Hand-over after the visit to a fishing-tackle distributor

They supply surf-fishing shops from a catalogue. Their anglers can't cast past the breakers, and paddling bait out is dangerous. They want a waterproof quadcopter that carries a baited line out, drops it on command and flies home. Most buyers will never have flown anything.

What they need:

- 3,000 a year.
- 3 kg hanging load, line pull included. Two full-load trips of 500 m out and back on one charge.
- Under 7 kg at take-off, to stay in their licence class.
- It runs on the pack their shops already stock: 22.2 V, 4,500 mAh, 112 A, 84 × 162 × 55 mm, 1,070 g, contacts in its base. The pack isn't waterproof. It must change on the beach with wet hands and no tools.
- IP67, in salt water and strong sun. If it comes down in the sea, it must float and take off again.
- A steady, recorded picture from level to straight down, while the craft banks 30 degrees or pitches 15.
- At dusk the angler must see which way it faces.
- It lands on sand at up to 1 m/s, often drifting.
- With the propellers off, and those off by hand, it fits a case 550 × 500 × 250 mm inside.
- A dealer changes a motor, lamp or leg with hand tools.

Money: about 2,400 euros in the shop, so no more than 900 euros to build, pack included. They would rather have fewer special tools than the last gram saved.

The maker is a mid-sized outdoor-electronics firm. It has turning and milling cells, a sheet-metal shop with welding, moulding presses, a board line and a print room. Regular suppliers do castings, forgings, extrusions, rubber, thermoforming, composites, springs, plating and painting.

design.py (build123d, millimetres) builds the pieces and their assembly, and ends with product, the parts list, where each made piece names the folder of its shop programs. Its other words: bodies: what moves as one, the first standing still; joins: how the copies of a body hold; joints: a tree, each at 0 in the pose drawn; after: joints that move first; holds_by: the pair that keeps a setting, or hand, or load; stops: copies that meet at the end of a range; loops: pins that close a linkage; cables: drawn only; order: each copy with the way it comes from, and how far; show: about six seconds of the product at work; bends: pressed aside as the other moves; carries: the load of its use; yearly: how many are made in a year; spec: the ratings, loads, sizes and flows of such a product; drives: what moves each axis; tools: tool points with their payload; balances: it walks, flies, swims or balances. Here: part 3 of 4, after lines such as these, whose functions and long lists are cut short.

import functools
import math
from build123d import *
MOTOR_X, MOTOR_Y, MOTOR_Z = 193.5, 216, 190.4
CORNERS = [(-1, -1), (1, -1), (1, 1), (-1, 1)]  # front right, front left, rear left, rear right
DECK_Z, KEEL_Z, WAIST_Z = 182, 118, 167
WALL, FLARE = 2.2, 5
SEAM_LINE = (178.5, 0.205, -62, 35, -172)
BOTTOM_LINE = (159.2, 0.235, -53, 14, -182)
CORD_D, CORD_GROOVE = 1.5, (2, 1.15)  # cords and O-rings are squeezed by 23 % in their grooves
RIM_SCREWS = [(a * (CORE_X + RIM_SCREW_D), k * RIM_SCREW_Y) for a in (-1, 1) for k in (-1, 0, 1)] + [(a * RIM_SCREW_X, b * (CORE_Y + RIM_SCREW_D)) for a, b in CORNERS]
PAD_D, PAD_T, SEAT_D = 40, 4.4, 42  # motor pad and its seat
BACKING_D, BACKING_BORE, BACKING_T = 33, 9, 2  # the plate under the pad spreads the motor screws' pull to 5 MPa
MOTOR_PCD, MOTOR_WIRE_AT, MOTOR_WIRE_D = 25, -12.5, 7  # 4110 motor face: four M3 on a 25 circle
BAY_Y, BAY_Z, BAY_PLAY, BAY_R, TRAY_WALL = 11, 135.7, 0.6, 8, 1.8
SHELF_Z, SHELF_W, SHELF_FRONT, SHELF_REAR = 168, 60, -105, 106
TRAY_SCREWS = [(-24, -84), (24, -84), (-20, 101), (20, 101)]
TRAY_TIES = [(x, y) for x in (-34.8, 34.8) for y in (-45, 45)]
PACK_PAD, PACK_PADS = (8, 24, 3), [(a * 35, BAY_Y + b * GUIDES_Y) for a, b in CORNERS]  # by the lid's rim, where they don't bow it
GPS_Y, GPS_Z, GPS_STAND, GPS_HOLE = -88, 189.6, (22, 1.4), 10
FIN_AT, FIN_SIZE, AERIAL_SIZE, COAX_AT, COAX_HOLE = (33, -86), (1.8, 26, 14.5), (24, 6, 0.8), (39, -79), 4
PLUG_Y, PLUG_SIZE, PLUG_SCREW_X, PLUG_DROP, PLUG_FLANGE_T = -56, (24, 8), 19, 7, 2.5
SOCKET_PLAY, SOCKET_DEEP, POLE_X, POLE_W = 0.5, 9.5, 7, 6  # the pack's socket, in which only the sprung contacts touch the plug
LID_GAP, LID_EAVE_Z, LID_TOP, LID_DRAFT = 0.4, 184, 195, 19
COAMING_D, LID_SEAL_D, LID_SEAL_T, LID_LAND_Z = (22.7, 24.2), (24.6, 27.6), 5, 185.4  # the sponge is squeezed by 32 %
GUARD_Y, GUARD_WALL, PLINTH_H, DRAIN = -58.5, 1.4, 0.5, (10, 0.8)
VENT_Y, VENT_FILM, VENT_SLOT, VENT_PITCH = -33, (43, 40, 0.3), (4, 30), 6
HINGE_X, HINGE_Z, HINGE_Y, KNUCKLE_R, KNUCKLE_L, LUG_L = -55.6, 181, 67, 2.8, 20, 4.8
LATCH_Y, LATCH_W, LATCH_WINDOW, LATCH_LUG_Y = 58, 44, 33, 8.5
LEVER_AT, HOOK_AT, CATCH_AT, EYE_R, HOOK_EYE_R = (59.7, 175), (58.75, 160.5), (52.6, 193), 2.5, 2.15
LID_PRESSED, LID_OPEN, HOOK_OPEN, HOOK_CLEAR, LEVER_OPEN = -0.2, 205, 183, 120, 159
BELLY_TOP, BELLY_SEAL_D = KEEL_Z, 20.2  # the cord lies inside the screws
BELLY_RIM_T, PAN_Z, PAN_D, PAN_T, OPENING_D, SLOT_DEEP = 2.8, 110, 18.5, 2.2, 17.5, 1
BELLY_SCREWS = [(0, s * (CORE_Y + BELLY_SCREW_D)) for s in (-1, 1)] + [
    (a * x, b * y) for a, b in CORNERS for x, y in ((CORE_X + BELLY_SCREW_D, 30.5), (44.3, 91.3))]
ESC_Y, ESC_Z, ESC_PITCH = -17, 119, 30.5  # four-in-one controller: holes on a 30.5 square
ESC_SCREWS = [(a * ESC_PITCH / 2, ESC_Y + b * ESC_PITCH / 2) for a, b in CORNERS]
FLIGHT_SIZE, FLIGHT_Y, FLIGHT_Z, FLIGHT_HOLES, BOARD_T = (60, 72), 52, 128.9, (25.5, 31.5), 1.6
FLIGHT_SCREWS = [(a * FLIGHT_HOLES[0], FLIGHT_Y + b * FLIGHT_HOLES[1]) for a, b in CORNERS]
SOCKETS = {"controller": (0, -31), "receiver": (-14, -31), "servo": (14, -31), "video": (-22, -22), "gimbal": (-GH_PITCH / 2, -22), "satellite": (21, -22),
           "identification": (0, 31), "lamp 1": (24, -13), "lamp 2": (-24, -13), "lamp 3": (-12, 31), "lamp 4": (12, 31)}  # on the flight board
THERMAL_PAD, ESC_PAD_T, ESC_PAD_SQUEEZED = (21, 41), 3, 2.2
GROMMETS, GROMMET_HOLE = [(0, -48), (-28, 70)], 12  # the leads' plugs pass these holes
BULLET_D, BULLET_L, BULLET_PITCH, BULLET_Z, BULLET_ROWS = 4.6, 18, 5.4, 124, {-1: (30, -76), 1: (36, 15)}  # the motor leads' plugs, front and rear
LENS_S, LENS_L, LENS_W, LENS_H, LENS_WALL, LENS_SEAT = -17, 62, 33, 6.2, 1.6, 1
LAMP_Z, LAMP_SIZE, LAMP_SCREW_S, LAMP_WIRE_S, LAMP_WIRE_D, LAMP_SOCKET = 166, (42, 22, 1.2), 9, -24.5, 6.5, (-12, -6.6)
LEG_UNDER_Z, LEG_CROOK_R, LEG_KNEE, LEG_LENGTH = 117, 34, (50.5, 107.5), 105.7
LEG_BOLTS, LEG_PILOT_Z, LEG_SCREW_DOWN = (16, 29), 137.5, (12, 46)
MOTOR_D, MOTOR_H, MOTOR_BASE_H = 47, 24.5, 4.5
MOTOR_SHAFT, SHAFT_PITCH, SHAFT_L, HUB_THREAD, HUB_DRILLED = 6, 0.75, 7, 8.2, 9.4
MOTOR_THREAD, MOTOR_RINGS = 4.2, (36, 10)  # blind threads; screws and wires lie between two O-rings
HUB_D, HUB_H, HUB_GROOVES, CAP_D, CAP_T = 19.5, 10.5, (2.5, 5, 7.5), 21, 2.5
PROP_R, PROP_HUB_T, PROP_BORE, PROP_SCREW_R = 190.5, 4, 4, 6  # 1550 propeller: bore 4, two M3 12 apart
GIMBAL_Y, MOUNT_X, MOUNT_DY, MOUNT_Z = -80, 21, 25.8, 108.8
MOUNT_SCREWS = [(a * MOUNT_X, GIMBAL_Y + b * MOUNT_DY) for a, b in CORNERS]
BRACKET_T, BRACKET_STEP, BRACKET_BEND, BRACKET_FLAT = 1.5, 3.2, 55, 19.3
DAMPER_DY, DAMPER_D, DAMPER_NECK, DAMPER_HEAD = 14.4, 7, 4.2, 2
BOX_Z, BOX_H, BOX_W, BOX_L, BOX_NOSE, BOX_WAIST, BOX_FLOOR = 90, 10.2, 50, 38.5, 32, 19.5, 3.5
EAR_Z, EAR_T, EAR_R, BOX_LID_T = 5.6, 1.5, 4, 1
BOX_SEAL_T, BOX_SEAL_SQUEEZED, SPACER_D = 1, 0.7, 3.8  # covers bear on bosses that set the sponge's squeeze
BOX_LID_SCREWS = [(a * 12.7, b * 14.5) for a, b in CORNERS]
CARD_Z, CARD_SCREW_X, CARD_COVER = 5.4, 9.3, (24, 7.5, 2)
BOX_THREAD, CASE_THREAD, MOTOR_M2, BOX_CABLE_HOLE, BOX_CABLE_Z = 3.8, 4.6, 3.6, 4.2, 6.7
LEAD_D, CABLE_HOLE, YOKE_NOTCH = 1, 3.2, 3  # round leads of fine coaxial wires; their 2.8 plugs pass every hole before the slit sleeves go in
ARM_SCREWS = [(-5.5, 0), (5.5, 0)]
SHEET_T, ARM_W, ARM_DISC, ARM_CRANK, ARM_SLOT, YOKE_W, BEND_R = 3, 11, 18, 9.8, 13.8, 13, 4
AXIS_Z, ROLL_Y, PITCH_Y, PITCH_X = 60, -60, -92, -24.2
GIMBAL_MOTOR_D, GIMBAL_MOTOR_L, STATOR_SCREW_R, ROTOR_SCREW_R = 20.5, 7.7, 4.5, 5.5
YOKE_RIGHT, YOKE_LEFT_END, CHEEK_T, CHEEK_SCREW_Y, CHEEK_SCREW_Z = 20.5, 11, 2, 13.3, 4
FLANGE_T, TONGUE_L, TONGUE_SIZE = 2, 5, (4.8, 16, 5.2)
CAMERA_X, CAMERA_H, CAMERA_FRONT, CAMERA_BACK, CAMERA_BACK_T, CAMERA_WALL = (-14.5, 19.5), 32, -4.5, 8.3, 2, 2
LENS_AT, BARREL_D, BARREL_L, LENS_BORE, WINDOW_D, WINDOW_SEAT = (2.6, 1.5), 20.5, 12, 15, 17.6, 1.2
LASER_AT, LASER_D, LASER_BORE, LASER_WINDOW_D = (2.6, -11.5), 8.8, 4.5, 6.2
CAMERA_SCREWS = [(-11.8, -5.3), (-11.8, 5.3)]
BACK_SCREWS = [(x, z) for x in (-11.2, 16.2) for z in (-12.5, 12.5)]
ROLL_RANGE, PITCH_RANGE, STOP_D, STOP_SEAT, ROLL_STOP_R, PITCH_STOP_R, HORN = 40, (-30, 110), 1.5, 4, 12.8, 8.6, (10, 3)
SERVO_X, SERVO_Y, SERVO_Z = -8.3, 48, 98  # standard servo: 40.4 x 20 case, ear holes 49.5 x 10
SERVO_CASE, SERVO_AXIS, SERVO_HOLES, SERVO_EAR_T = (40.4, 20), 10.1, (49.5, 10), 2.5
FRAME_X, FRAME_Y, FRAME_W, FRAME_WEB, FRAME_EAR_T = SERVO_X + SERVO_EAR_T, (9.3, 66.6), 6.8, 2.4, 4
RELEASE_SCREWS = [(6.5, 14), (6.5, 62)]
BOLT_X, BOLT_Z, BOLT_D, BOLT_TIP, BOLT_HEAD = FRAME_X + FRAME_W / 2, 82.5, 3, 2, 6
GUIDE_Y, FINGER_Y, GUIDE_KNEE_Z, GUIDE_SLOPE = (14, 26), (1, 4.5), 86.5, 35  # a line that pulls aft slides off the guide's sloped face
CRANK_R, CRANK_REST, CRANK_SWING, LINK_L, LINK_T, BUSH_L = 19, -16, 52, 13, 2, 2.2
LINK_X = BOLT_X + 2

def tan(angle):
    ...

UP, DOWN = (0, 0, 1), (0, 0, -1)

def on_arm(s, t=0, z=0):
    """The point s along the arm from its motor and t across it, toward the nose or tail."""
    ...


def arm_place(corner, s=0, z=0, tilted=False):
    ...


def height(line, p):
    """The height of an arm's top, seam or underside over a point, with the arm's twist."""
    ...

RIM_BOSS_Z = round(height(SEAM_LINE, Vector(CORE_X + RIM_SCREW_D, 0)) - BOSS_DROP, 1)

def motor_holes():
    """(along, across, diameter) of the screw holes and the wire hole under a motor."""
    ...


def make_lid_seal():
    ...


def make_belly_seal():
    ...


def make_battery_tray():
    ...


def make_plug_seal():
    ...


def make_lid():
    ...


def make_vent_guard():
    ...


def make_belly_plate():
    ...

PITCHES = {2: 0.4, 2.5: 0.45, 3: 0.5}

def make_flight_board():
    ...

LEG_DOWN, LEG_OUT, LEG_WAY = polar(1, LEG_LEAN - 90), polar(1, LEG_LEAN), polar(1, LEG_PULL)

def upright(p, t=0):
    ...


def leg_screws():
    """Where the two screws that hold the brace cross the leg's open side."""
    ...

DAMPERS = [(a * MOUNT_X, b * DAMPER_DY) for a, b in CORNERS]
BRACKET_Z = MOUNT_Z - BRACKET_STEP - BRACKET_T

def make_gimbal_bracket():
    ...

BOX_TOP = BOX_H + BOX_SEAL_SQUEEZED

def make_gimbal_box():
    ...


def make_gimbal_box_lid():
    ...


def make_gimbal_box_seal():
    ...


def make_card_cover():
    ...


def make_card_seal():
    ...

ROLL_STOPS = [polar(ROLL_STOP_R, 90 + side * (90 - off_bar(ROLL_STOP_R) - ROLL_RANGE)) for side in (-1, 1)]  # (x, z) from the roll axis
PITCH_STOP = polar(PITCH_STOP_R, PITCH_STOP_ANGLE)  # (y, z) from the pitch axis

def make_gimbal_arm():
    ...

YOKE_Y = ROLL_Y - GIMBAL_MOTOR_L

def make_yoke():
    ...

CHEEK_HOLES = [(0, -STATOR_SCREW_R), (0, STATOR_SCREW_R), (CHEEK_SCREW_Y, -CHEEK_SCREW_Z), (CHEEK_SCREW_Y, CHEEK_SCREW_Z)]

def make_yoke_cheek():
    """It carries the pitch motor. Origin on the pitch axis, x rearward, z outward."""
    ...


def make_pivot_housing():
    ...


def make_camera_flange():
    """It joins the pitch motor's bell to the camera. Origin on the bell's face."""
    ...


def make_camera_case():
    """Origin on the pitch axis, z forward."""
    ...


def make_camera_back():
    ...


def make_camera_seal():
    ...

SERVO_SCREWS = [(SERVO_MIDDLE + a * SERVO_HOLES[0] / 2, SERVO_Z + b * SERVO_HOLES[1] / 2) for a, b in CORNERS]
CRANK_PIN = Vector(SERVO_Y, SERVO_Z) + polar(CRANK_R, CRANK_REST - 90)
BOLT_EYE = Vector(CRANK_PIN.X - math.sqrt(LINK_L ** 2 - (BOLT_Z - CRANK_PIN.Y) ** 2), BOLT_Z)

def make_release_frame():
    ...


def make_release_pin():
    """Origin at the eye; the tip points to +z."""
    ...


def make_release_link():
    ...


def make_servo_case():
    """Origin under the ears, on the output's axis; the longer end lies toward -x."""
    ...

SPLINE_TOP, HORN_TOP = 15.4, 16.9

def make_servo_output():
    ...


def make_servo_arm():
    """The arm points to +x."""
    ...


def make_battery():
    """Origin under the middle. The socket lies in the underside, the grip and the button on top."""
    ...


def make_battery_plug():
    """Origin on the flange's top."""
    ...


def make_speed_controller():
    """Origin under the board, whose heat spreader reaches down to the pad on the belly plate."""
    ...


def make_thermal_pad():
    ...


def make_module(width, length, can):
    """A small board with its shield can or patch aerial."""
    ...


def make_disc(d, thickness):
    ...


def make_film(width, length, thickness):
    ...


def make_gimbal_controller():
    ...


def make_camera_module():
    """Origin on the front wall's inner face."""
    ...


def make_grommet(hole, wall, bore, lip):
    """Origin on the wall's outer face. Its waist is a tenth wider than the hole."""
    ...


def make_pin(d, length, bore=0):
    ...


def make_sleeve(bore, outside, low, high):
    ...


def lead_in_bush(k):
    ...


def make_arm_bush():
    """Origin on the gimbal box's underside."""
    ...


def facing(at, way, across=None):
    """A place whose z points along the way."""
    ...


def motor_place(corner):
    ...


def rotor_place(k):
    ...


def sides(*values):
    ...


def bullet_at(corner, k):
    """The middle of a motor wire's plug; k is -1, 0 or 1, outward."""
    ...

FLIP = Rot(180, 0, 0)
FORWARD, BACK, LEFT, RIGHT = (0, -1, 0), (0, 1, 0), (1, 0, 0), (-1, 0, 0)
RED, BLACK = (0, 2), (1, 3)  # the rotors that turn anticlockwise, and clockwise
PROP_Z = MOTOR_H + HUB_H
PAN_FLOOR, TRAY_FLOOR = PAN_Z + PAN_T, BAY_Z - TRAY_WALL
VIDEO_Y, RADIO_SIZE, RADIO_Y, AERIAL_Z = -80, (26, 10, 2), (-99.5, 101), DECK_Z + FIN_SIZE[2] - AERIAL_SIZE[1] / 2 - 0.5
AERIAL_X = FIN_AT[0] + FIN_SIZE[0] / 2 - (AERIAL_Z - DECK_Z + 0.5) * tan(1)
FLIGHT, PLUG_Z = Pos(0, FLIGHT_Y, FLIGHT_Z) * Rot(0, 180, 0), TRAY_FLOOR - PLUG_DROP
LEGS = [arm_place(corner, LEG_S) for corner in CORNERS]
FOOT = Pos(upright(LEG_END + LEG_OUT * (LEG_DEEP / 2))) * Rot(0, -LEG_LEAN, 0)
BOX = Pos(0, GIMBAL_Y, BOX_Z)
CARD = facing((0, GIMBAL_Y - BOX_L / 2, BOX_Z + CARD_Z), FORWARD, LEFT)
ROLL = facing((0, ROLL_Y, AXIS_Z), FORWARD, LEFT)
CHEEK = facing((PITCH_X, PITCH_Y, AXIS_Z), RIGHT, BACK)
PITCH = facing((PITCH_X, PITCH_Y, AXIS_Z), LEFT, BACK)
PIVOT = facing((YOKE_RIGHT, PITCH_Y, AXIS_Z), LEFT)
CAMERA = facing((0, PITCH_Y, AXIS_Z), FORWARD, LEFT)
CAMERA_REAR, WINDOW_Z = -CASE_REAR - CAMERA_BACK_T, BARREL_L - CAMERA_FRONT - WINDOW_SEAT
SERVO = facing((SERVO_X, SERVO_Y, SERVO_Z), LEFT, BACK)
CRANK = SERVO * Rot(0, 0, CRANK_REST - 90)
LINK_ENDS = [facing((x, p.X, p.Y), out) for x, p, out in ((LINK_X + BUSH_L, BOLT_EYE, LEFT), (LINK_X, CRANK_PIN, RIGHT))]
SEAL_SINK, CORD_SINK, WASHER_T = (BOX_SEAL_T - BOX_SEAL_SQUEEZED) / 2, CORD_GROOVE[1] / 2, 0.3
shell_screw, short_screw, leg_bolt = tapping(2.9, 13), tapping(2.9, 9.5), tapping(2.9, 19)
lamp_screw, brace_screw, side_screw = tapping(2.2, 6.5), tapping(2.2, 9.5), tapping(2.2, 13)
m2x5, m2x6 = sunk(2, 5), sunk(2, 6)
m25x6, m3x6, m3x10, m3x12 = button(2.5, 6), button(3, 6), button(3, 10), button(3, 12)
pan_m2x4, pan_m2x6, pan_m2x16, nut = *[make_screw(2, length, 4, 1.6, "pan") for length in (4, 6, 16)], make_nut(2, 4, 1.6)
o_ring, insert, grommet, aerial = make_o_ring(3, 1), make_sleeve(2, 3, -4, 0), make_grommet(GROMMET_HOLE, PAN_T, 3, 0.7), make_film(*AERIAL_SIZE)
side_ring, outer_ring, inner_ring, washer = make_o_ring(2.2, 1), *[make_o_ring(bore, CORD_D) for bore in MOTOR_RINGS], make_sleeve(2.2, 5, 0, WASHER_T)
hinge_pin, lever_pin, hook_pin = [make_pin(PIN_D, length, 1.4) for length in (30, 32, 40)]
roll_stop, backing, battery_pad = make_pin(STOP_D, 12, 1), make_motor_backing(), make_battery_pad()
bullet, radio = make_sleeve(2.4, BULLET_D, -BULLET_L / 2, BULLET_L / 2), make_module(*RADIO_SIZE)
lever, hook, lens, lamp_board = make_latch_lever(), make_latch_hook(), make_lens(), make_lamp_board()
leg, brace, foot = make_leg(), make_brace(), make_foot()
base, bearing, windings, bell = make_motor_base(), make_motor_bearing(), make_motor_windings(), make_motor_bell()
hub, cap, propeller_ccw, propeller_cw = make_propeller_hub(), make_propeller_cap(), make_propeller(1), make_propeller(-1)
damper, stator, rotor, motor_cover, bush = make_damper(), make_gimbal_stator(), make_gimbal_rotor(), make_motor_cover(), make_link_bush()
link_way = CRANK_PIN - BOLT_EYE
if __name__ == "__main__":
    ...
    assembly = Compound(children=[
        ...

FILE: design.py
        *[Pos(x, y, RIM_BOSS_Z - 2.6) * FLIP * side_screw for x, y in RIM_SCREWS],  # Side screw
        *[Pos(x, y, RIM_BOSS_Z - 0.39) * side_ring for x, y in RIM_SCREWS],  # Side screw seal
        Location() * make_battery_tray(),  # Battery tray-1
        *[Pos(x, y, SHELF_Z) * FLIP * short_screw for x, y in TRAY_SCREWS],  # Tray screw
        *[Pos(x, y, KEEL_Z) * FLIP * short_screw for x, y in TRAY_TIES],  # Tie screw
        Pos(0, PLUG_Y, PLUG_Z) * make_battery_plug(),  # Battery plug-1
        Pos(0, PLUG_Y, PLUG_Z) * make_plug_seal(),  # Plug seal-1
        *[Pos(x, PLUG_Y, PLUG_Z - PLUG_FLANGE_T) * FLIP * short_screw for x in sides(PLUG_SCREW_X)],  # Plug screw
        Pos(0, BAY_Y, BAY_Z) * make_battery(),  # Battery-1
        Pos(0, GPS_Y, GPS_Z) * make_module(28, 28, 5),  # Satellite receiver-1
        Pos(0, RADIO_Y[0], SHELF_Z) * FLIP * radio,  # Control receiver-1
        Pos(0, RADIO_Y[1], SHELF_Z) * FLIP * radio,  # Identification module-1
        Pos(0, VIDEO_Y, PAN_FLOOR) * make_module(28, 36, 4),  # Video transmitter-1
        *[facing((side * AERIAL_X, FIN_AT[1], AERIAL_Z), (side, 0, tan(1)), BACK) * aerial for side in sides(1)],  # Aerial
        Location() * make_lid(),  # Lid-1
        Pos(0, 0, (DECK_Z + LID_LAND_Z - LID_SEAL_T) / 2) * make_lid_seal(),  # Lid seal-1
        *[Pos(x, y, LID_TOP - WALL - PACK_PAD[2]) * battery_pad for x, y in PACK_PADS],  # Battery pad
        Pos(0, VENT_Y, LID_TOP + PLINTH_H) * make_film(*VENT_FILM),  # Vent membrane-1
        Location() * make_vent_guard(),  # Vent guard-1
        *[facing((HINGE_X, y - 15, HINGE_Z), BACK) * hinge_pin for y in sides(HINGE_Y)],  # Hinge pin
        *[Pos(0, y, 0) * lever for y in sides(LATCH_Y)],  # Latch lever
        *[Pos(0, y, 0) * hook for y in sides(LATCH_Y)],  # Latch hook
        *[facing((LEVER_AT[0], y - 16, LEVER_AT[1]), BACK) * lever_pin for y in sides(LATCH_Y)],  # Lever pin
        *[facing((HOOK_AT[0], y - 20, HOOK_AT[1]), BACK) * hook_pin for y in sides(LATCH_Y)],  # Hook pin
        Location() * make_belly_plate(),  # Belly plate-1
        Pos(0, 0, BELLY_TOP - CORD_SINK) * make_belly_seal(),  # Belly seal-1
        *[Pos(x, y, KEEL_Z) * FLIP * insert for x, y in BELLY_SCREWS],  # Insert
        *[Pos(x, y, BELLY_TOP - BELLY_RIM_T) * FLIP * m2x6 for x, y in BELLY_SCREWS],  # Belly screw
        *[Pos(x, y, PAN_Z) * grommet for x, y in GROMMETS],  # Grommet
        Pos(0, ESC_Y, PAN_FLOOR - (ESC_PAD_T - ESC_PAD_SQUEEZED) / 2) * make_thermal_pad(),  # Thermal pad-1
        Pos(0, ESC_Y, ESC_Z) * make_speed_controller(),  # Speed controller-1
        *[Pos(x, y, ESC_Z) * FLIP * short_screw for x, y in ESC_SCREWS],  # Controller screw
        *[facing(bullet_at(c, k), BACK) * bullet for c in CORNERS for k in (-1, 0, 1)],  # Motor plug
        FLIGHT * make_flight_board(),  # Flight board-1
        *[Pos(x, y, FLIGHT_Z - BOARD_T) * FLIP * lamp_screw for x, y in FLIGHT_SCREWS],  # Board screw
        *[arm_place(c, LENS_S, LAMP_Z) * FLIP * lamp_board for c in CORNERS[:2]],  # Red lamp board
        *[arm_place(c, LENS_S, LAMP_Z) * FLIP * lamp_board for c in CORNERS[2:]],  # White lamp board
        *[arm_place(c, LENS_S + s, LAMP_Z - LAMP_SIZE[2]) * FLIP * lamp_screw for c in CORNERS for s in sides(LAMP_SCREW_S)],  # Lamp screw
        *[arm_place(c, LENS_S, BOTTOM_LINE[0] + LENS_SEAT, tilted=True) * lens for c in CORNERS],  # Lens
        *[place * leg for place in LEGS],  # Leg
        *[place * brace for place in LEGS],  # Brace
        *[place * FOOT * foot for place in LEGS],  # Foot
        *[place * facing(p + upright(LEG_WAY) * 0.5, -upright(LEG_WAY)) * brace_screw for place in LEGS for p in leg_screws()],  # Brace screw
        *[place * Pos(r, 0, LEG_UNDER_Z) * FLIP * leg_bolt for place in LEGS for r in LEG_BOLTS],  # Leg screw
        *[motor_place(c) * Pos(0, 0, -CORD_SINK) * outer_ring for c in CORNERS],  # Motor seal
        *[motor_place(c) * Pos(0, 0, -CORD_SINK) * inner_ring for c in CORNERS],  # Inner motor seal
        *[motor_place(c) * base for c in CORNERS],  # Motor base
        *[motor_place(c) * windings for c in CORNERS],  # Motor stator
        *[motor_place(c) * Pos(0, 0, z) * bearing for c in CORNERS for z in (2, 15.5)],  # Motor bearing
        *[rotor_place(k) * bell for k in range(4)],  # Motor bell
        *[motor_place(c) * Pos(0, 0, -PAD_T - BACKING_T) * backing for c in CORNERS],  # Motor backing
        *[motor_place(c) * Pos(s, t, -PAD_T - BACKING_T) * FLIP * m3x10 for c in CORNERS for s, t, _ in motor_holes()[:4]],  # Motor screw
        *[rotor_place(k) * Pos(0, 0, MOTOR_H) * hub for k in RED],  # Red hub
        *[rotor_place(k) * Pos(0, 0, MOTOR_H) * hub for k in BLACK],  # Black hub
        *[rotor_place(k) * Pos(0, 0, PROP_Z) * propeller_ccw for k in RED],  # Anticlockwise propeller
        *[rotor_place(k) * Pos(0, 0, PROP_Z) * propeller_cw for k in BLACK],  # Clockwise propeller
        *[rotor_place(k) * Pos(0, 0, PROP_Z + PROP_HUB_T) * cap for k in RED],  # Red cap
        *[rotor_place(k) * Pos(0, 0, PROP_Z + PROP_HUB_T) * cap for k in BLACK],  # Black cap
        *[rotor_place(k) * Pos(x, 0, PROP_Z + PROP_HUB_T + CAP_T) * m3x12 for k in range(4) for x in sides(PROP_SCREW_R)],  # Cap screw
        Pos(0, GIMBAL_Y, BRACKET_Z) * make_gimbal_bracket(),  # Gimbal bracket-1
        *[Pos(x, y, MOUNT_Z - BRACKET_T) * FLIP * m25x6 for x, y in MOUNT_SCREWS],  # Bracket screw
        *[BOX * Pos(x, y, EAR_Z) * damper for x, y in DAMPERS],  # Damper
        *[BOX * Pos(x, y, EAR_Z - DAMPER_HEAD) * FLIP * pan_m2x16 for x, y in DAMPERS],  # Damper screw
        *[Pos(x, GIMBAL_Y + y, BRACKET_Z + BRACKET_T + DAMPER_HEAD) * nut for x, y in DAMPERS],  # Damper nut
        BOX * make_gimbal_box(),  # Gimbal box-1
        BOX * facing((0, BOX_L / 2, BOX_CABLE_Z), FORWARD) * make_grommet(BOX_CABLE_HOLE, 2, 2.7, 0.35),  # Box grommet-1
        BOX * make_arm_bush(),  # Arm bush-1
        ROLL * make_sleeve(2.2, CABLE_HOLE + 0.2, GIMBAL_MOTOR_L, GIMBAL_MOTOR_L + SHEET_T - 1),  # Yoke bush-1
        BOX * Pos(0, 0, BOX_FLOOR) * make_gimbal_controller(),  # Gimbal controller-1
        BOX * Pos(0, 0, BOX_H - SEAL_SINK) * make_gimbal_box_seal(),  # Box seal-1
        BOX * Pos(0, 0, BOX_TOP) * make_gimbal_box_lid(),  # Box lid-1
        *[BOX * Pos(x, y, BOX_TOP + BOX_LID_T) * pan_m2x4 for x, y in BOX_LID_SCREWS],  # Box screw
        CARD * Pos(0, 0, -BOX_SEAL_T) * make_card_seal(),  # Card seal-1
        CARD * make_card_cover(),  # Card cover-1
        *[CARD * Pos(x, 0, CARD_COVER[2]) * m2x5 for x in sides(CARD_SCREW_X)],  # Cover screw
        BOX * make_gimbal_arm(),  # Gimbal arm-1
        *[BOX * Pos(x, y, -SHEET_T) * FLIP * m2x6 for x, y in ARM_SCREWS],  # Arm screw
        *[ROLL * Pos(p.X, p.Y, -SHEET_T) * roll_stop for p in ROLL_STOPS],  # Roll stop
        ROLL * stator,  # Roll stator-1
        ROLL * rotor,  # Roll rotor-1
        *[ROLL * Pos(x, 0, -SHEET_T) * FLIP * m2x6 for x in sides(STATOR_SCREW_R)],  # Roll stator screw
        *[ROLL * Pos(x, 0, GIMBAL_MOTOR_L + SHEET_T) * m2x6 for x in sides(ROTOR_SCREW_R)],  # Roll rotor screw
        *[place * Pos(0, 0, z) * motor_cover for place, z in ((ROLL * FLIP, SHEET_T), (CHEEK, CHEEK_T))],  # Motor cover
        Pos(0, YOKE_Y, AXIS_Z) * make_yoke(),  # Yoke-1
        CHEEK * make_yoke_cheek(),  # Yoke cheek-1
        *[CHEEK * Pos(x, y, CHEEK_T) * m2x5 for x, y in CHEEK_HOLES],  # Cheek screw
        PITCH * Rot(0, 0, 90) * stator,  # Pitch stator-1
        PITCH * rotor,  # Pitch rotor-1
        PITCH * Pos(0, 0, GIMBAL_MOTOR_L) * make_camera_flange(),  # Camera flange-1
        PITCH * Pos(0, 0, GIMBAL_MOTOR_L) * make_sleeve(1.1, CABLE_HOLE + 0.2, 0, FLANGE_T + TONGUE_L + 1.5),  # Flange bush-1
        *[PITCH * Pos(x, 0, GIMBAL_MOTOR_L + FLANGE_T) * m2x5 for x in sides(ROTOR_SCREW_R)],  # Flange screw
        PIVOT * make_pivot_housing(),  # Pivot housing-1
        PIVOT * make_sleeve(4.4, 7, 0, 3),  # Pivot outer ring-1
        PIVOT * make_sleeve(3, 4.3, 0, 3),  # Pivot inner ring-1
        PIVOT * Pos(0, 0, -6.5) * make_pin(2.99, 10),  # Pivot pin-1
        facing((CAMERA_X[1] - STOP_SEAT, PITCH_Y + PITCH_STOP.X, AXIS_Z + PITCH_STOP.Y), LEFT) * make_pin(STOP_D, 8, 1),  # Pitch stop-1
        CAMERA * make_camera_case(),  # Camera case-1
        *[CAMERA * Pos(x, y, -CAMERA_FRONT) * m2x6 for x, y in CAMERA_SCREWS],  # Camera screw
        CAMERA * Pos(*LENS_AT, -CAMERA_FRONT - CAMERA_WALL) * make_camera_module(),  # Camera module-1
        CAMERA * Pos(*LASER_AT, WINDOW_Z - 12.3) * make_disc(LASER_BORE - 0.1, 12),  # Laser module-1
        CAMERA * Pos(*LENS_AT, WINDOW_Z) * make_disc(WINDOW_D - 0.1, 1),  # Camera window-1
        CAMERA * Pos(*LASER_AT, WINDOW_Z) * make_disc(LASER_WINDOW_D - 0.2, 1),  # Laser window-1
        CAMERA * Pos(0, 0, SEAL_SINK - CAMERA_BACK - BOX_SEAL_T) * make_camera_seal(),  # Camera seal-1
        CAMERA * Pos(0, 0, CAMERA_REAR) * make_camera_back(),  # Camera back-1
        *[CAMERA * Pos(x, y, CAMERA_REAR) * FLIP * m2x6 for x, y in BACK_SCREWS],  # Back screw
        Location() * make_release_frame(),  # Release frame-1
        *[Pos(x, y, PAN_Z - FRAME_EAR_T + 0.12) * FLIP * m3x10 for x, y in RELEASE_SCREWS],  # Release screw
        SERVO * make_servo_case(),  # Servo case-1
        CRANK * make_servo_output(),  # Servo output-1
        CRANK * make_servo_arm(),  # Servo arm-1
        CRANK * Pos(0, 0, HORN_TOP) * m3x6,  # Spline screw-1
        *[facing((SERVO_X, y, z), RIGHT) * short_screw for y, z in SERVO_SCREWS],  # Servo screw
        facing((BOLT_X, BOLT_EYE.X, BOLT_Z), FORWARD, LEFT) * make_release_pin(),  # Release pin-1
        facing((LINK_X + (BUSH_L - LINK_T) / 2, *tuple((BOLT_EYE + CRANK_PIN) / 2)[:2]), LEFT, (0, link_way.X, link_way.Y)) * make_release_link(),  # Release link-1
        *[facing((LINK_X, p.X, p.Y), LEFT) * bush for p in (BOLT_EYE, CRANK_PIN)],  # Link bush
        *[place * washer for place in LINK_ENDS],  # Link washer
        *[place * Pos(0, 0, WASHER_T) * pan_m2x6 for place in LINK_ENDS],  # Link screw
    ])


# The product

def xyz(v):
    return [round(c, 3) for c in v]


def at(place, *point):
    return xyz((place * Pos(*point)).position)


def way(place, *direction):
    return xyz((place * Pos(*direction)).position - place.position)


def some(name, count, group=0):
    """The names of count copies; group picks a later run of them."""
    return [f"{name}-{group * count + k + 1}" for k in range(count)]


def rotor_copies(k):
    """The hub, propeller and cap of a rotor."""
    colour, hand = ("Red", "Anticlockwise") if k in RED else ("Black", "Clockwise")
    return [f"{name}-{k // 2 + 1}" for name in (f"{colour} hub", f"{hand} propeller", f"{colour} cap")]


def made(folder, material, finish, **more):
    return {"folder": folder, "material": material, "finish": finish, **more}


def unit(name, grams, finish, material="ABS", **more):
    return {"bought": name, "grams": grams, "finish": finish, "material": material, **more}


def standard(name, finish="stainless steel"):
    return {"bought": name, "finish": finish}


def tapped(d, starts, depth, along=UP):
    return [{"male": False, "d": d, "pitch": PITCHES[d], "from": xyz(p), "to": xyz(Vector(p) + Vector(along) * depth)} for p in starts]


def put(copies, toward=None, travel=30, **more):
    step = {"put": [copies] if isinstance(copies, str) else copies, **more}
    return {**step, "from": list(toward), "travel": travel} if toward else step


def group(name, *steps):
    return {"group": name, "steps": list(steps)}


def cable(d, finish, *points):
    """Each point: place and direction, on the hull or on the body named after them."""
    return {"d": d, "finish": finish, "through": [[(body or ["hull"])[0], xyz(p), xyz(Vector(v).normalized())] for p, v, *body in points]}


def cores(d, colours, *points):
    """The wires of one lead, side by side along the points."""
    ways = [Vector(point[1]).normalized() for point in points]
    across = [ways[0].cross(Vector(BACK)).normalized()]
    for before, after in zip(ways, ways[1:]):
        across.append(across[-1] - (before + after) * (across[-1].dot(after) / (1 + before.dot(after))))
    return [cable(d, f"{colour} rubber", *[(Vector(p) + side * d * (k - (len(colours) - 1) / 2), *rest) for (p, *rest), side in zip(points, across)])
            for k, colour in enumerate(colours)]


def in_arm(corner, s, t, rise):
    """A cable's point in an arm, rise above the seam, heading for the hull."""
    here, on = (on_arm(v, t, height(SEAM_LINE, on_arm(v)) + rise) for v in (s, s - 1))
    return tuple(Vector(corner[0] * p.X, corner[1] * p.Y, p.Z) for p in (here, on - here))


def socket(name, toward, z=None, arriving=False):
    """A lead's two points at its socket under the flight board: out of the plug, and level at z."""
    plug, toward, z = (FLIGHT * Pos(*SOCKETS[name], 5.5)).position, Vector(toward).normalized(), z or LEAD_Z
    level = Vector(plug.X, plug.Y, z) + toward * (plug.Z - z)
    return [(level, -toward), (plug, UP)] if arriving else [(plug, DOWN), (level, toward)]


def phase_wires(corner, k):
    """A motor's wire and the controller's, which meet in their plug. k is -1, 0 or 1: the three lie above each other in the arm and side by side at the plugs."""
    a, b = corner
    start, inward = on_arm(MOTOR_WIRE_AT + 1.3 * k, -0.7 if k else 1.5, MOTOR_Z + 1), Vector(0, -b, 0)
    start = Vector(a * start.X, b * start.Y, start.Z)
    plug = [(bullet_at(corner, k) + inward * (share * BULLET_L), inward) for share in (-0.5, -0.1, 0.1, 0.5)]
    if b < 0:
        to_plug, to_pad = [], [((a * (27.2 + 2.6 * k), -45, BULLET_Z - 1), inward), ((a * 21, ESC_Y - 10 + 5 * k, ESC_Z + 2.9), (-a, 1, -0.1))]
    else:
        to_plug = [((a * 41.3, 90, BULLET_Z + 5.5 - 2.5 * k), (0, -1, -0.3)), ((a * 41.3, 43, BULLET_Z + 0.5 - 2.5 * k), inward)]
        to_pad = [((a * 21, ESC_Y + 8 - 5 * k, ESC_Z + 2.9), (-a, 0, -0.1))]
    return [cable(2.4, "black rubber", (start, DOWN), (start - Vector(0, 0, 4.5 + 0.5 * k), DOWN), in_arm(corner, -27 + 2 * k, -1.5, -2.5 * k),
                  *[in_arm(corner, s, -7.3, -2.5 * k) for s in (-56, -82, -104, -124, -146)],
                  ((a * (43 + 2.5 * k), b * 107, 141 - 2 * k), (-0.4 * a, -0.7 * b, -1)), *to_plug, *plug[:2]),
            cable(2.4, "black rubber", *plug[2:], *to_pad)]


def lamp_lead(k):
    a, b = corner = CORNERS[k]
    board = arm_place(corner, LENS_S, LAMP_Z) * FLIP
    plug = [(at(board, LAMP_SOCKET[0] - 3, LAMP_SOCKET[1], 3.4), way(board, -1, 0, 0)), (at(board, LAMP_WIRE_S + 2.5, -3, 3.8), way(board, -1, 1, 0))]
    hole = [(at(board, LAMP_WIRE_S, 0, z), UP) for z in (0.5, -3)]
    if b < 0:
        in_hull = [((a * 19, -95, 127), DOWN), ((a * 23, -84, LEAD_Z), (0.5 * a, 1, 0)), *[((a * 29.5, y, LEAD_Z), BACK) for y in (-66, 20)],
                   *socket(f"lamp {k + 1}", (0.4 * a, -1, 0), arriving=True)]
    else:
        in_hull = [((a * 16, 97, 128), (-0.3 * a, -0.5, -1)), *socket(f"lamp {k + 1}", BACK, LEAD_Z + 3, arriving=True)]
    return cores(0.9, PAIR, *plug, *hole, *[in_arm(corner, s, 7.3, 0) for s in (-56, -82, -104, -124, -146)],
                 ((a * 26, b * 105, 143), (-0.6 * a, -0.6 * b, -0.8)), *in_hull)


def to_the_nose(name, side):
    """A lead's way from the flight board along the belly and up ahead of the battery tray."""
    return [*socket(name, (0.6 * side, -1, 0), LEAD_Z + 1), *[((side * 25.8, y, LEAD_Z + 1), FORWARD) for y in (2, -62)], ((side * 18, -82, LEAD_Z + 4), (-0.4 * side, -1, 0.5))]


def aerial_lead(side, *start):
    x, y = side * COAX_AT[0], COAX_AT[1]
    return cable(1.1, "grey rubber", *start, *[((x, y, z), UP) for z in (DECK_Z - 8, DECK_Z + 4)],
                 ((side * (AERIAL_X + AERIAL_SIZE[2] + 0.5), FIN_AT[1], AERIAL_Z), (-0.2 * side, -1, 0.3)))


def down_the_arm(k):
    """The way of one of three leads from its socket on the gimbal controller, down the arm's front and into its slot."""
    out, x, floor = Vector(k, 0 if k else 1), k * LEAD_D, Vector(0, GIMBAL_Y, BOX_Z + BOX_FLOOR)
    hole = floor + lead_in_bush(k)
    return [(floor + out * (7.5 if k else 6.2) + Vector(0, 0, 2.8), -out), (floor + out * 3.5 + Vector(0, 0, 3), -out), (hole, DOWN), (hole - Vector(0, 0, BOX_FLOOR + SHEET_T), DOWN),
            ((x, GIMBAL_Y + 3.5, BOX_Z - 6), BACK), ((x, ROLL_Y - 6, 81), (0, 1, -1)), ((x, ROLL_Y - 1, AXIS_Z + 12.3), (0, 1, -1)), ((x, ROLL_Y + 2, AXIS_Z + 7), DOWN)]


def round_the_yoke(side):
    """Its way on through the roll motor's hollow shaft, along the yoke and through its notch into the cheek's slot."""
    z, close, end = AXIS_Z + side * LEAD_D / 2, SHEET_T + 0.7, PITCH_Y + YOKE_LEFT_END
    on_yoke = [((0.5, YOKE_Y - 0.7, z), FORWARD), ((-2.5, YOKE_Y - close, z), RIGHT), ((PITCH_X + close + 3.3, YOKE_Y - close, z), RIGHT),
               *[((PITCH_X + close, y, z), FORWARD) for y in (YOKE_Y - close - 3.2, end + YOKE_NOTCH + 0.8)],
               ((PITCH_X + 1.3, end + 0.9, z), (-1, -0.22, 0)), ((PITCH_X - 1.1, end - 2, z), FORWARD)]
    return [*down_the_arm(side), ((side * LEAD_D / 2, ROLL_Y + 2.2, AXIS_Z + 3), DOWN), ((side * LEAD_D / 2, ROLL_Y - 0.8, AXIS_Z), FORWARD), *[(*point, "yoke") for point in on_yoke]]


LEAD_Z, PAIR = 116.6, ("red", "black")  # signal leads lie on the belly, under the motor wires
GREEN, DARK, ANODISED, RED_ANODISED = "#b0e436 plastic", "#17181b plastic", "#1b1b1e anodised", "#b5271d anodised"
AL, SHEET, NYLON, EPDM = "aluminium 6061-T6", "aluminium 5052-H32", "PA6-GF30", "rubber EPDM"
SPONGE = "foam"  # closed-cell EPDM sponge
MOTOR = "brushless outrunner motor 4110, 450 rpm/V, 22.2 V 40 A, coated for sea water, shaft M6 x 0.75 threaded against its turning"
GIMBAL_MOTOR = "brushless gimbal motor 1603, 12 V 0.4 A, hollow shaft, magnetic encoder, IP67"
SERVO_UNIT = "waterproof metal-gear servo, standard size, 5 V 1.5 A, 1 N m"
STATOR_THREADS = tapped(2, [(x, 0, 0) for x in sides(STATOR_SCREW_R)], MOTOR_M2)
ROTOR_THREADS = tapped(2, [(x, 0, GIMBAL_MOTOR_L) for x in sides(ROTOR_SCREW_R)], MOTOR_M2, DOWN)
ROTORS = ["front right rotor", "front left rotor", "rear left rotor", "rear right rotor"]
LATCHES = list(zip((1, 2), ("front", "rear"), sides(LATCH_Y)))
PIN_TRAVEL = 16.2

product = {
    "name": "Waterproof fishing quadcopter",
    "yearly": 3000,
    "pieces": {
        "Upper shell": made("upper_shell", "ASA", GREEN),
        "Lower shell": made("lower_shell", "ASA", DARK),
        "Lid": made("lid", "ASA", GREEN),
        "Battery tray": made("battery_tray", "ABS V0", DARK),
        "Latch lever": made("latch_lever", NYLON, DARK),
        "Latch hook": made("latch_hook", NYLON, DARK),
        "Belly plate": made("belly_plate", "aluminium A380", "#26272b paint"),
        "Vent guard": made("vent_guard", "ASA", GREEN),
        "Plug seal": made("plug_seal", SPONGE, "black foam"),
        "Motor backing": made("motor_backing", SHEET, "aluminium"),
        "Battery pad": made("battery_pad", "foam", "black foam"),  # soft open-cell polyurethane
        "Flight board": made("flight_board", "FR4", "green"),
        "Red lamp board": made("lamp_board", "FR4", "black"),  # front arms: three red LEDs
        "White lamp board": made("lamp_board", "FR4", "black"),  # rear arms: the same board with three white LEDs
        "Lens": made("lens", "PC", "#3a3d42 plastic"),
        "Leg": made("leg", "ASA", GREEN),
        "Brace": made("brace", NYLON, DARK),
        "Foot": made("foot", EPDM, "black rubber"),
        "Red hub": made("propeller_hub", AL, RED_ANODISED),
        "Black hub": made("propeller_hub_left", AL, ANODISED),
        "Red cap": made("propeller_cap", AL, RED_ANODISED),
        "Black cap": made("propeller_cap", AL, ANODISED),
        "Gimbal bracket": made("gimbal_bracket", SHEET, ANODISED),
        "Gimbal box": made("gimbal_box", AL, ANODISED),
        "Box seal": made("gimbal_box_seal", SPONGE, "black foam"),
        "Box lid": made("gimbal_box_lid", SHEET, ANODISED),
        "Card seal": made("card_seal", SPONGE, "black foam"),
        "Card cover": made("card_cover", SHEET, ANODISED),
        "Gimbal arm": made("gimbal_arm", SHEET, ANODISED),
        "Yoke": made("yoke", SHEET, ANODISED),
        "Yoke cheek": made("yoke_cheek", SHEET, ANODISED),
        "Motor cover": made("motor_cover", SHEET, ANODISED),
        "Pivot housing": made("pivot_housing", AL, ANODISED),
        "Camera flange": made("camera_flange", AL, ANODISED),
        "Camera case": made("camera_case", AL, ANODISED),
        "Camera seal": made("camera_seal", SPONGE, "black foam"),
        "Camera back": made("camera_back", SHEET, ANODISED),
        "Release frame": made("release_frame", NYLON, DARK),
        "Release pin": made("release_pin", "stainless steel 316", "stainless steel"),
        "Release link": made("release_link", "stainless steel 316", "stainless steel"),
        "Link bush": made("link_bush", "phosphor bronze", "bronze"),
        **{f"{hand} propeller": unit(f"carbon laminate propeller 1550, {hand.lower()}, balanced", 23, "#2e3034 plastic", "carbon fibre") for hand in ("Anticlockwise", "Clockwise")},
        "Motor base": unit(MOTOR, 20, ANODISED, AL, threads=tapped(3, [(s, t, 0) for s, t, _ in motor_holes()[:4]], MOTOR_THREAD)),
        "Motor stator": unit(MOTOR, 68, "copper", "copper"),
        "Motor bearing": unit(MOTOR, 1, "stainless steel", "stainless steel 420"),
        "Motor bell": unit(MOTOR, 55, ANODISED, AL, threads=[{"male": True, "d": MOTOR_SHAFT, "pitch": SHAFT_PITCH, "from": [0, 0, MOTOR_H], "to": [0, 0, MOTOR_H + SHAFT_L]}]),
        "Roll stator": unit(GIMBAL_MOTOR, 6, ANODISED, AL, threads=STATOR_THREADS),
        "Roll rotor": unit(GIMBAL_MOTOR, 5, ANODISED, AL, threads=ROTOR_THREADS),
        "Pitch stator": unit(GIMBAL_MOTOR, 6, ANODISED, AL, threads=STATOR_THREADS),
        "Pitch rotor": unit(GIMBAL_MOTOR, 5, ANODISED, AL, threads=ROTOR_THREADS),
        "Servo case": unit(SERVO_UNIT, 48, DARK),
        "Servo output": unit(SERVO_UNIT, 0.7, "brass", "brass C360", threads=tapped(3, [(0, 0, SPLINE_TOP)], 5, DOWN)),
        "Servo arm": unit("aluminium servo arm, 25-tooth spline", 2, ANODISED, AL, threads=tapped(2, [(CRANK_R, 0, LINK_X + BUSH_L - SERVO_X)], 5.4)),
        "Battery": unit("lithium polymer battery 6S 22.2 V 4500 mAh 25C (112 A), with protection board, thermistor and switch", 1070, DARK),
        "Battery plug": unit("keyed blade battery connector 120 A, flanged, potted, floating contacts", 18, DARK, "PA6"),

        "Motor plug": unit("bullet plug and socket 3.5 mm 60 A, sleeved", 1.3, "black plastic", "brass C360"),
        "Speed controller": unit("four-in-one brushless speed controller 6S 40 A, with current sensor, active braking off, coated", 42, "#1c2a22 plastic", "FR4"),
        "Thermal pad": unit("thermal pad 21 x 41 x 3", 7, "grey rubber", "silicone"),
        "Satellite receiver": unit("four-constellation satellite receiver with compass, 5 V", 16, "#c8b89a plastic", "FR4"),
        "Control receiver": unit("2.4 GHz control receiver, 5 V", 4, "tin", "FR4"),
        "Identification module": unit("remote identification transmitter with built-in aerial, 5 V", 4, "tin", "FR4"),
        "Video transmitter": unit("5.8 GHz video transmitter 600 mW, 7 to 26 V", 12, "tin", "FR4"),
        "Aerial": unit("self-adhesive dipole aerial, 2.4 and 5.8 GHz", 0.3, DARK, "FR4"),
        "Gimbal controller": unit("two-axis gimbal controller with card recorder, 7 to 26 V", 6, "green plastic", "FR4"),
        "Camera module": unit("camera module 1/2.7 inch 1080p, 121 degree lens, with gyro, 5 V", 9, DARK),
        "Laser module": unit("laser diode module 650 nm 1 mW, 5 V", 1, "brass", "brass C360"),
        "Camera window": unit("glass window 17.5 x 1", 0.6, "clear", "glass"),
        "Laser window": unit("glass window 6 x 1", 0.1, "clear", "glass"),
        "Damper": unit("silicone gimbal damping ball 7 mm", 0.4, "black rubber", "silicone"),
        "Grommet": unit("sealing grommet for a 12 mm hole, moulded on its lead", 0.9, "black rubber", EPDM),
        "Box grommet": unit("sealing grommet for a 4.2 mm hole, moulded on its lead", 0.1, "black rubber", EPDM),
        "Arm bush": unit("silicone sealing bush for a 3.2 mm hole, moulded on its three leads", 0.05, "black rubber", "silicone"),
        "Yoke bush": unit("silicone sleeve 3.4 x 2.2, slit, cut to length", 0.05, "black rubber", "silicone"),
        "Flange bush": unit("silicone sleeve 3.4 x 1.1, slit, cut to length", 0.05, "black rubber", "silicone"),
        "Vent membrane": unit("self-adhesive vent 43 x 40, porous film on a polyester backing, IP67", 0.4, "white plastic", "PET"),
        "Shell seal": unit("closed-cell EPDM sponge strip 1.6 x 3.2, spliced", 3, "black foam", SPONGE),
        "Lid seal": unit("self-adhesive closed-cell EPDM sponge strip 3 x 5, spliced", 2, "black foam", SPONGE),
        "Belly seal": unit("silicone sealing cord 1.5 mm, spliced, 547 mm round", 1.2, "grey rubber", "silicone"),
        "Screw seal": {"bought": "ORING 3x1"},
        "Side screw seal": {"bought": "ORING 2.2x1"},
        "Motor seal": {"bought": f"ORING {MOTOR_RINGS[0]}x{CORD_D}"},
        "Inner motor seal": {"bought": f"ORING {MOTOR_RINGS[1]}x{CORD_D}"},
        "Insert": {"bought": "INSERT M2x4"},
        "Pivot outer ring": {"bought": "BEARING 683"},  # the stainless, sealed kind
        "Pivot inner ring": {"bought": "BEARING 683"},
        "Pivot pin": standard("ISO2338 3x10"),  # ground h8: it slides into the bearing, which is the pitch axis's loose one
        **{f"{name} pin": unit(f"coiled spring pin ISO 8751 2 x {length}, stainless", 0.011 * length, "stainless steel", "stainless steel 301", flexible=True)
           for name, length in (("Hinge", 30), ("Lever", 32), ("Hook", 40))},
        **{f"{name} stop": unit(f"coiled spring pin ISO 8751 {STOP_D} x {length}, stainless", 0.007 * length, "stainless steel", "stainless steel 301") for name, length in (("Roll", 12), ("Pitch", 8))},
        "Damper screw": standard("ISO7045 M2x16"),
        "Damper nut": standard("ISO4032 M2"),
        "Link washer": standard("ISO7089 M2"),
        "Side screw": standard("TAPPING 2.2x13"),
        "Release screw": standard("ISO7380 M3x10"),
        "Motor screw": standard("ISO7380 M3x10"),
        "Shell screw": standard("TAPPING 2.9x13"),
        "Leg screw": standard("TAPPING 2.9x19"),
        "Brace screw": standard("TAPPING 2.2x9.5"),
        "Cap screw": standard("ISO7380 M3x12"),
        "Box screw": standard("ISO7045 M2x4"),
        "Link screw": standard("ISO7045 M2x6"),
        **{f"{name} screw": standard("TAPPING 2.9x9.5") for name in ("Tray", "Tie", "Plug", "Controller", "Servo")},
        **{f"{name} screw": standard("TAPPING 2.2x6.5") for name in ("Board", "Lamp")},
        "Spline screw": standard("ISO7380 M3x6"),
        "Bracket screw": standard("ISO7380 M2.5x6"),
        **{f"{name} screw": standard("ISO10642 M2x5") for name in ("Cover", "Flange", "Cheek")},
        **{f"{name} screw": standard("ISO10642 M2x6") for name in ("Belly", "Arm", "Roll stator", "Roll rotor", "Camera", "Back")},
    },
    "bodies": {
        "hull": ["Upper shell-1"],
        **{name: [f"Motor bell-{k + 1}", *rotor_copies(k), *some("Cap screw", 2, k)] for k, name in enumerate(ROTORS)},
        "yoke": ["Roll rotor-1", "Yoke-1", "Yoke cheek-1", "Pitch stator-1", "Motor cover-2", "Pivot housing-1", "Pivot outer ring-1", "Yoke bush-1",
                 *some("Roll rotor screw", 2), *some("Cheek screw", 4)],
        "camera": ["Pitch rotor-1", "Camera flange-1", "Flange bush-1", "Camera case-1", "Camera module-1", "Laser module-1", "Camera window-1", "Laser window-1", "Camera seal-1",
                   "Camera back-1", "Pivot pin-1", "Pitch stop-1", "Pivot inner ring-1", *some("Flange screw", 2), *some("Camera screw", 2), *some("Back screw", 4)],
        "crank": ["Servo output-1", "Servo arm-1", "Spline screw-1", "Link bush-2", "Link washer-2", "Link screw-2"],
        "link": ["Release link-1"],
        "release pin": ["Release pin-1", "Link bush-1", "Link washer-1", "Link screw-1"],
        "lid": ["Lid-1", "Vent membrane-1", "Vent guard-1", *some("Battery pad", 4)],
        **{f"{name} lever": [f"Latch lever-{n}"] for n, name, _ in LATCHES},
        **{f"{name} hook": [f"Latch hook-{n}", f"Hook pin-{n}"] for n, name, _ in LATCHES},
    },
    # Every machine screw goes in with thread locker, which also seals the threads through the gimbal box's floor; those in the belly plate are
    # bedded in insulating paste, so that no brine stands between steel and aluminium; no join says so
    "joins": [
        *[[pin, "Upper shell-1", "press"] for pin in some("Hinge pin", 2) + some("Lever pin", 2)],
        *[[f"Hook pin-{n}", f"Latch hook-{n}", "press"] for n in (1, 2)],
        *[[pin, "Gimbal arm-1", "press"] for pin in some("Roll stop", 2)], ["Pitch stop-1", "Camera case-1", "press"],
        ["Battery tray-1", "Upper shell-1", "glue"],  # its rim is bedded in neutral silicone, so the bay is a closed tub
        *[[insert, "Lower shell-1", "press"] for insert in some("Insert", 10)],  # knurled and set with heat
        *[[lens, "Lower shell-1", "glue"] for lens in some("Lens", 4)],  # bedded in neutral silicone; one is prised off to change its lamp or its motor
        *[[f"Foot-{n}", f"Leg-{n}", "press"] for n in (1, 2, 3, 4)],
        # Modules, pads, seals, backing plates, vent, guard and motor covers are stuck on with acrylic tape
        *[[copy, "Battery tray-1", "glue"] for copy in ("Control receiver-1", "Identification module-1")],
        *[[copy, "Upper shell-1", "glue"] for copy in ("Lid seal-1", "Satellite receiver-1", *some("Aerial", 2), *some("Motor backing", 4))],
        *[[copy, "Lid-1", "glue"] for copy in ("Vent membrane-1", "Vent guard-1", *some("Battery pad", 4))],
        ["Video transmitter-1", "Belly plate-1", "glue"], ["Gimbal controller-1", "Gimbal box-1", "glue"], ["Card seal-1", "Card cover-1", "glue"],
        ["Motor cover-1", "Gimbal arm-1", "glue"], ["Motor cover-2", "Yoke cheek-1", "glue"],
        *[[grommet, "Belly plate-1", "snap"] for grommet in some("Grommet", 2)], ["Box grommet-1", "Gimbal box-1", "snap"], ["Arm bush-1", "Gimbal box-1", "press"],
        # The slit sleeves are greased and close round their leads as they are pushed in, which seals them and takes the pull; the slits aren't drawn
        ["Yoke bush-1", "Yoke-1", "press"], ["Flange bush-1", "Camera flange-1", "press"],
        *[[damper, plate, "snap"] for damper in some("Damper", 4) for plate in ("Gimbal bracket-1", "Gimbal box-1")],
        *[[copy, "Camera case-1", "glue"] for copy in ("Camera module-1", "Laser module-1", "Camera window-1", "Laser window-1", "Pivot pin-1")],
        ["Pivot housing-1", "Yoke-1", "glue"],  # retaining compound, since a press would pinch the bearing in the thin spigot
        ["Pivot outer ring-1", "Pivot housing-1", "press"],
    ],
    "joints": [
        *[{"name": name, "type": "hinge", "on": "hull", "moves": name, "at": at(motor_place(c), 0, 0, 10), "axis": way(motor_place(c), 0, 0, 1)} for name, c in zip(ROTORS, CORNERS)],
        {"name": "gimbal roll", "type": "hinge", "on": "hull", "moves": "yoke", "at": [0, ROLL_Y - 3, AXIS_Z], "axis": [0, 1, 0], "range": sides(ROLL_RANGE)},
        {"name": "gimbal pitch", "type": "hinge", "on": "yoke", "moves": "camera", "at": [0, PITCH_Y, AXIS_Z], "axis": [1, 0, 0], "range": list(PITCH_RANGE)},
        {"name": "release crank", "type": "hinge", "on": "hull", "moves": "crank", "at": [SERVO_X + 10, SERVO_Y, SERVO_Z], "axis": [1, 0, 0], "range": [0, CRANK_SWING]},
        {"name": "release link", "type": "hinge", "on": "crank", "moves": "link", "at": xyz((LINK_X + 1, CRANK_PIN.X, CRANK_PIN.Y)), "axis": [1, 0, 0]},
        {"name": "release pin", "type": "slide", "on": "hull", "moves": "release pin", "at": [BOLT_X, 20, BOLT_Z], "axis": [0, 1, 0], "range": [0, PIN_TRAVEL]},
        *[{"name": f"{name} lever", "type": "hinge", "on": "hull", "moves": f"{name} lever", "at": [LEVER_AT[0], y, LEVER_AT[1]], "axis": [0, -1, 0],
           "range": [0, LEVER_OPEN], "holds_by": [f"Lever pin-{n}", f"Latch lever-{n}"], "after": {f"{name} hook": HOOK_CLEAR}} for n, name, y in LATCHES],
        *[{"name": f"{name} hook", "type": "hinge", "on": f"{name} lever", "moves": f"{name} hook", "at": [HOOK_AT[0], y, HOOK_AT[1]], "axis": [0, 1, 0],
           "range": [0, HOOK_OPEN], "holds_by": "hand", "after": {"lid": LID_PRESSED}} for _, name, y in LATCHES],
        {"name": "lid", "type": "hinge", "on": "hull", "moves": "lid", "at": [HINGE_X, 0, HINGE_Z], "axis": [0, -1, 0], "range": [LID_PRESSED, LID_OPEN],
         "holds_by": "hand", "after": {"front hook": HOOK_CLEAR, "rear hook": HOOK_CLEAR}},
    ],
    "stops": [
        *[{"joint": f"{name} lever", "at": 0, "between": [f"Latch lever-{n}", "Upper shell-1"]} for n, name, _ in LATCHES],
        *[{"joint": "gimbal roll", "at": end, "between": ["Yoke-1", pin]} for end, pin in zip(sides(ROLL_RANGE), some("Roll stop", 2))],
        *[{"joint": "gimbal pitch", "at": end, "between": ["Pitch stop-1", "Yoke-1"]} for end in PITCH_RANGE],
    ],
    "bends": [["Lid seal-1", "Lid-1"]],
    "loops": [{"between": ["link", "release pin"], "at": xyz((LINK_X + 1, BOLT_EYE.X, BOLT_Z)), "axis": [1, 0, 0]}],
    # A rotor gives 15.5 N at 6,000 rpm and 0.30 N m (laden hover, 40 A from the pack in all) and 23.6 N at 7,400 rpm and 0.46 N m
    # (76 A in all, or 84 A from a pack that has sagged to 20 V: 1.55 times the laden weight).
    # The release pin needs up to 0.5 N m at the crank, for a moment, to slide out from under 3 kg.
    "drives": [
        *[{"joint": name, "by": [f"Motor base-{k + 1}", f"Motor bell-{k + 1}"], "rated": 0.45, "peak": 0.85, "speed": 9990 * 6} for k, name in enumerate(ROTORS)],
        {"joint": "gimbal roll", "by": ["Roll stator-1", "Roll rotor-1"], "rated": 0.02, "peak": 0.03, "speed": 300},
        {"joint": "gimbal pitch", "by": ["Pitch stator-1", "Pitch rotor-1"], "rated": 0.02, "peak": 0.03, "speed": 300},
        {"joint": "release crank", "by": ["Servo case-1", "Servo output-1"], "rated": 0.33, "peak": 1, "speed": 300},
    ],
    "tools": [{"on": "Release pin-1", "at": [BOLT_X, (FINGER_Y[1] + GUIDE_Y[0]) / 2, BOLT_Z], "payload_kg": 3}],
    "balances": True,
    # Supply: the pack gives 22.2 V (25.2 V full) at up to 112 A through the 120 A plug and two 10 AWG leads to the speed controller.
    #   The flight board reads the controller's current sensor and holds the four channels to 100 A in all. The pack's switch cuts the supply;
    #   its protection board opens only on a short, and at 20 V the flight board drops the bait and flies home.
    #   There is no stop button: the controller stops when its commands cease. It lets the rotors coast, since braking would unscrew their hubs.
    #   At switch-on and after each landing, the flight board keeps the rotors stopped until both sticks of the handset are held in a start position.
    # 22.2 V rail: speed controller, 40 A a channel, by three 16 AWG wires with bullet plugs to each sensorless motor, which has no brake or encoder;
    #   1 A by the eight-way lead to the flight board, and through a 1.1 A fuse to the video transmitter (0.2 A) and the gimbal controller (0.4 A).
    # 5 V rail, 3 A, from the flight board's first step-down converter, for what is dry: satellite receiver with compass, control receiver, identification module.
    # 3.3 V rail, 0.2 A, from a regulator on that rail: processor, gyro and accelerometer, barometer.
    # Outside 5 V rail, 3 A, from a second converter that limits its own current, so a flooded lead leaves the processor running:
    #   servo (1.5 A, its own driver and potentiometer), and through a 0.5 A fuse four lamp boards (0.09 A each, switched by a transistor).
    # The gimbal controller drives both gimbal motors and reads their encoders and the camera by three round leads through the hollow shafts.
    # Only the gimbal, servo, video and video aerial leads go to the belly plate; each has a loop and a plug, so that the plate can be lowered by 60.
    "cables": [
        *[wire for corner in CORNERS for k in (-1, 0, 1) for wire in phase_wires(corner, k)],
        *[wire for k in range(4) for wire in lamp_lead(k)],
        *[cable(4.6, colour, ((x, PLUG_Y + PLUG_SIZE[1] / 2, PLUG_Z - 4.9), BACK), *[((x, ESC_Y - y, ESC_Z + 3.9), BACK) for y in (24, 19)]) for x, colour in zip(sides(POLE_X), ("red rubber", "black rubber"))],
        *cores(0.8, (*PAIR, *["white"] * 6), *socket("controller", FORWARD, ESC_Z + 1.6), ((0, ESC_Y + 23, ESC_Z + 3), FORWARD)),
        *cores(0.7, (*PAIR, "white", "yellow"), *to_the_nose("receiver", 1), ((12, -95, 138), (-0.2, -0.3, 1)), ((8, RADIO_Y[0], SHELF_Z - 3.6), UP)),
        *cores(0.7, (*PAIR, "white", "yellow"), *socket("identification", BACK, LEAD_Z + 3), ((0, 98, 130), UP), ((0, RADIO_Y[1], SHELF_Z - 3.6), UP)),
        *cores(0.5, (*PAIR, *["white"] * 4), *to_the_nose("satellite", -1), ((-9, GPS_Y, 140), (0.4, 0, 1)), *[((0, GPS_Y, z), UP) for z in (SHELF_Z - 4, GPS_Z)]),
        *cores(0.7, (*PAIR, "yellow", "white"), *socket("video", (0.4, -1, 0), LEAD_Z - 1.5), *[((25.8, y, LEAD_Z - 1.5), FORWARD) for y in (10, -82)],
               ((20, VIDEO_Y - 8, LEAD_Z - 1.5), RIGHT), ((14, VIDEO_Y - 8, PAN_FLOOR + 1.2), RIGHT)),
        aerial_lead(-1, ((-RADIO_SIZE[0] / 2, RADIO_Y[0], SHELF_Z - 1.6), (-1, 0, -0.3)), ((-33, -88, SHELF_Z - 4), (-1, 1, 0.3))),
        aerial_lead(1, ((10, VIDEO_Y - 17, PAN_FLOOR + 1.6), UP), ((2, -95, 124), RIGHT), ((-10, -86, 126), BACK), ((0, -77, 128), LEFT), ((28, -78, 130), LEFT), ((*COAX_AT, 142), UP)),
        *cores(0.45, ["black"] * 6, *socket("gimbal", BACK), ((7, 44, LEAD_Z), LEFT), ((14, 37, LEAD_Z), FORWARD), *[((20.5, y, LEAD_Z), FORWARD) for y in (6, -36)], ((12, GROMMETS[0][1] - 6, LEAD_Z), FORWARD),
               ((6, GROMMETS[0][1] - 12, LEAD_Z + 1), RIGHT), ((0, GROMMETS[0][1] - 4.5, LEAD_Z + 1.5), BACK), *[((*GROMMETS[0], z), DOWN) for z in (PAN_FLOOR + 1.5, PAN_Z - 1.5)],
               ((0, GROMMETS[0][1] + 10, 103), (0, 1, -0.1)), ((0, GROMMETS[0][1] + 16.5, 97), DOWN), ((0, GROMMETS[0][1] + 9, 91), FORWARD),
               *[((0, GIMBAL_Y + BOX_L / 2 + gap, BOX_Z + BOX_CABLE_Z), FORWARD) for gap in (2, -3)], ((0, GIMBAL_Y + 12.8, BOX_Z + BOX_FLOOR + 2.4), FORWARD)),
        *cores(0.6, ["black"] * 5, *socket("servo", BACK), ((-14, 82, LEAD_Z - 1), BACK), ((-21, 89, LEAD_Z - 1), RIGHT), ((GROMMETS[1][0], GROMMETS[1][1] + 5, LEAD_Z + 2), FORWARD),
               *[((*GROMMETS[1], z), DOWN) for z in (PAN_FLOOR + 1.5, PAN_Z - 4)], *[((GROMMETS[1][0] - 3, SERVO_Y + SERVO_AXIS + gap, SERVO_Z), FORWARD) for gap in (3, 0)]),
        cable(LEAD_D, "black rubber", *down_the_arm(0), ((0, ROLL_Y, AXIS_Z + 4), (0, -1, -0.4))),
        cable(LEAD_D, "black rubber", *round_the_yoke(1), ((PITCH_X, PITCH_Y + 5, AXIS_Z + LEAD_D / 2), (1, -1, 0), "yoke")),
        cable(LEAD_D, "black rubber", *round_the_yoke(-1), ((PITCH_X - 1.2, PITCH_Y + 3, AXIS_Z - LEAD_D / 2), FORWARD, "yoke"), ((PITCH_X + 1.8, PITCH_Y, AXIS_Z), LEFT, "yoke"),
              *[(at(CAMERA, x, 0, z), heading, "camera") for x, z, heading in ((CAMERA_X[0], 0, LEFT), (-8.2, 0, LEFT), (-5.2, -3, BACK), (-2.2, -6, LEFT), (LENS_AT[0] + 0.5, -4.8, LEFT))]),
        *cores(0.6, PAIR, (at(CAMERA, LENS_AT[0], LENS_AT[1] - 9.5, -2.2), DOWN, "camera"), (at(CAMERA, *LASER_AT, WINDOW_Z - 12.3), FORWARD, "camera")),
    ],
    # Plug and speed controller are soldered together on the bench and go on to the tray as a pair. The lamp leads lie in the lower shell, their plugs
    # in the lamp pockets, before it is closed. The gimbal's leads are threaded as its links go on, and plugged in before their housings are shut.
    "order": [
        put("Upper shell-1"),
        *[step for k, c in enumerate(CORNERS) for step in (
            put([f"Motor seal-{k + 1}", f"Inner motor seal-{k + 1}"], way(motor_place(c), 0, 0, 1)), put(f"Motor backing-{k + 1}", DOWN),
            put([f"Motor base-{k + 1}", f"Motor stator-{k + 1}", f"Motor bell-{k + 1}", *some("Motor bearing", 2, k)], way(motor_place(c), 0, 0, 1)),
            put(some("Motor screw", 4, k), way(motor_place(c), 0, 0, -1)))],
        group("plug", put("Battery plug-1"), put("Plug seal-1", UP)),
        group("tray", put("Battery tray-1"), put("@plug", DOWN), put(["Speed controller-1", "Flight board-1", "Control receiver-1", "Identification module-1"], DOWN),
              put(some("Plug screw", 2) + some("Controller screw", 4) + some("Board screw", 4), DOWN)),
        put("@tray", DOWN, 70), put(some("Tray screw", 4), DOWN, 60), put(some("Motor plug", 12), DOWN), put("Satellite receiver-1", UP),
        *[put(aerial, path=[[2 * side, 0, 0], [0, 0, 20]]) for aerial, side in zip(some("Aerial", 2), sides(1))],
        group("lower hull", put("Lower shell-1"), put(some("Insert", 10), DOWN), put("Shell seal-1", UP, 40), put(some("Screw seal", 12) + some("Side screw seal", 10), UP)),
        put("@lower hull", DOWN, 90), put(some("Shell screw", 12) + some("Side screw", 10), DOWN, 55), put(some("Tie screw", 4), DOWN),
        put(some("Red lamp board", 2) + some("White lamp board", 2), DOWN), put(some("Lamp screw", 8), DOWN), put(some("Lens", 4), DOWN),
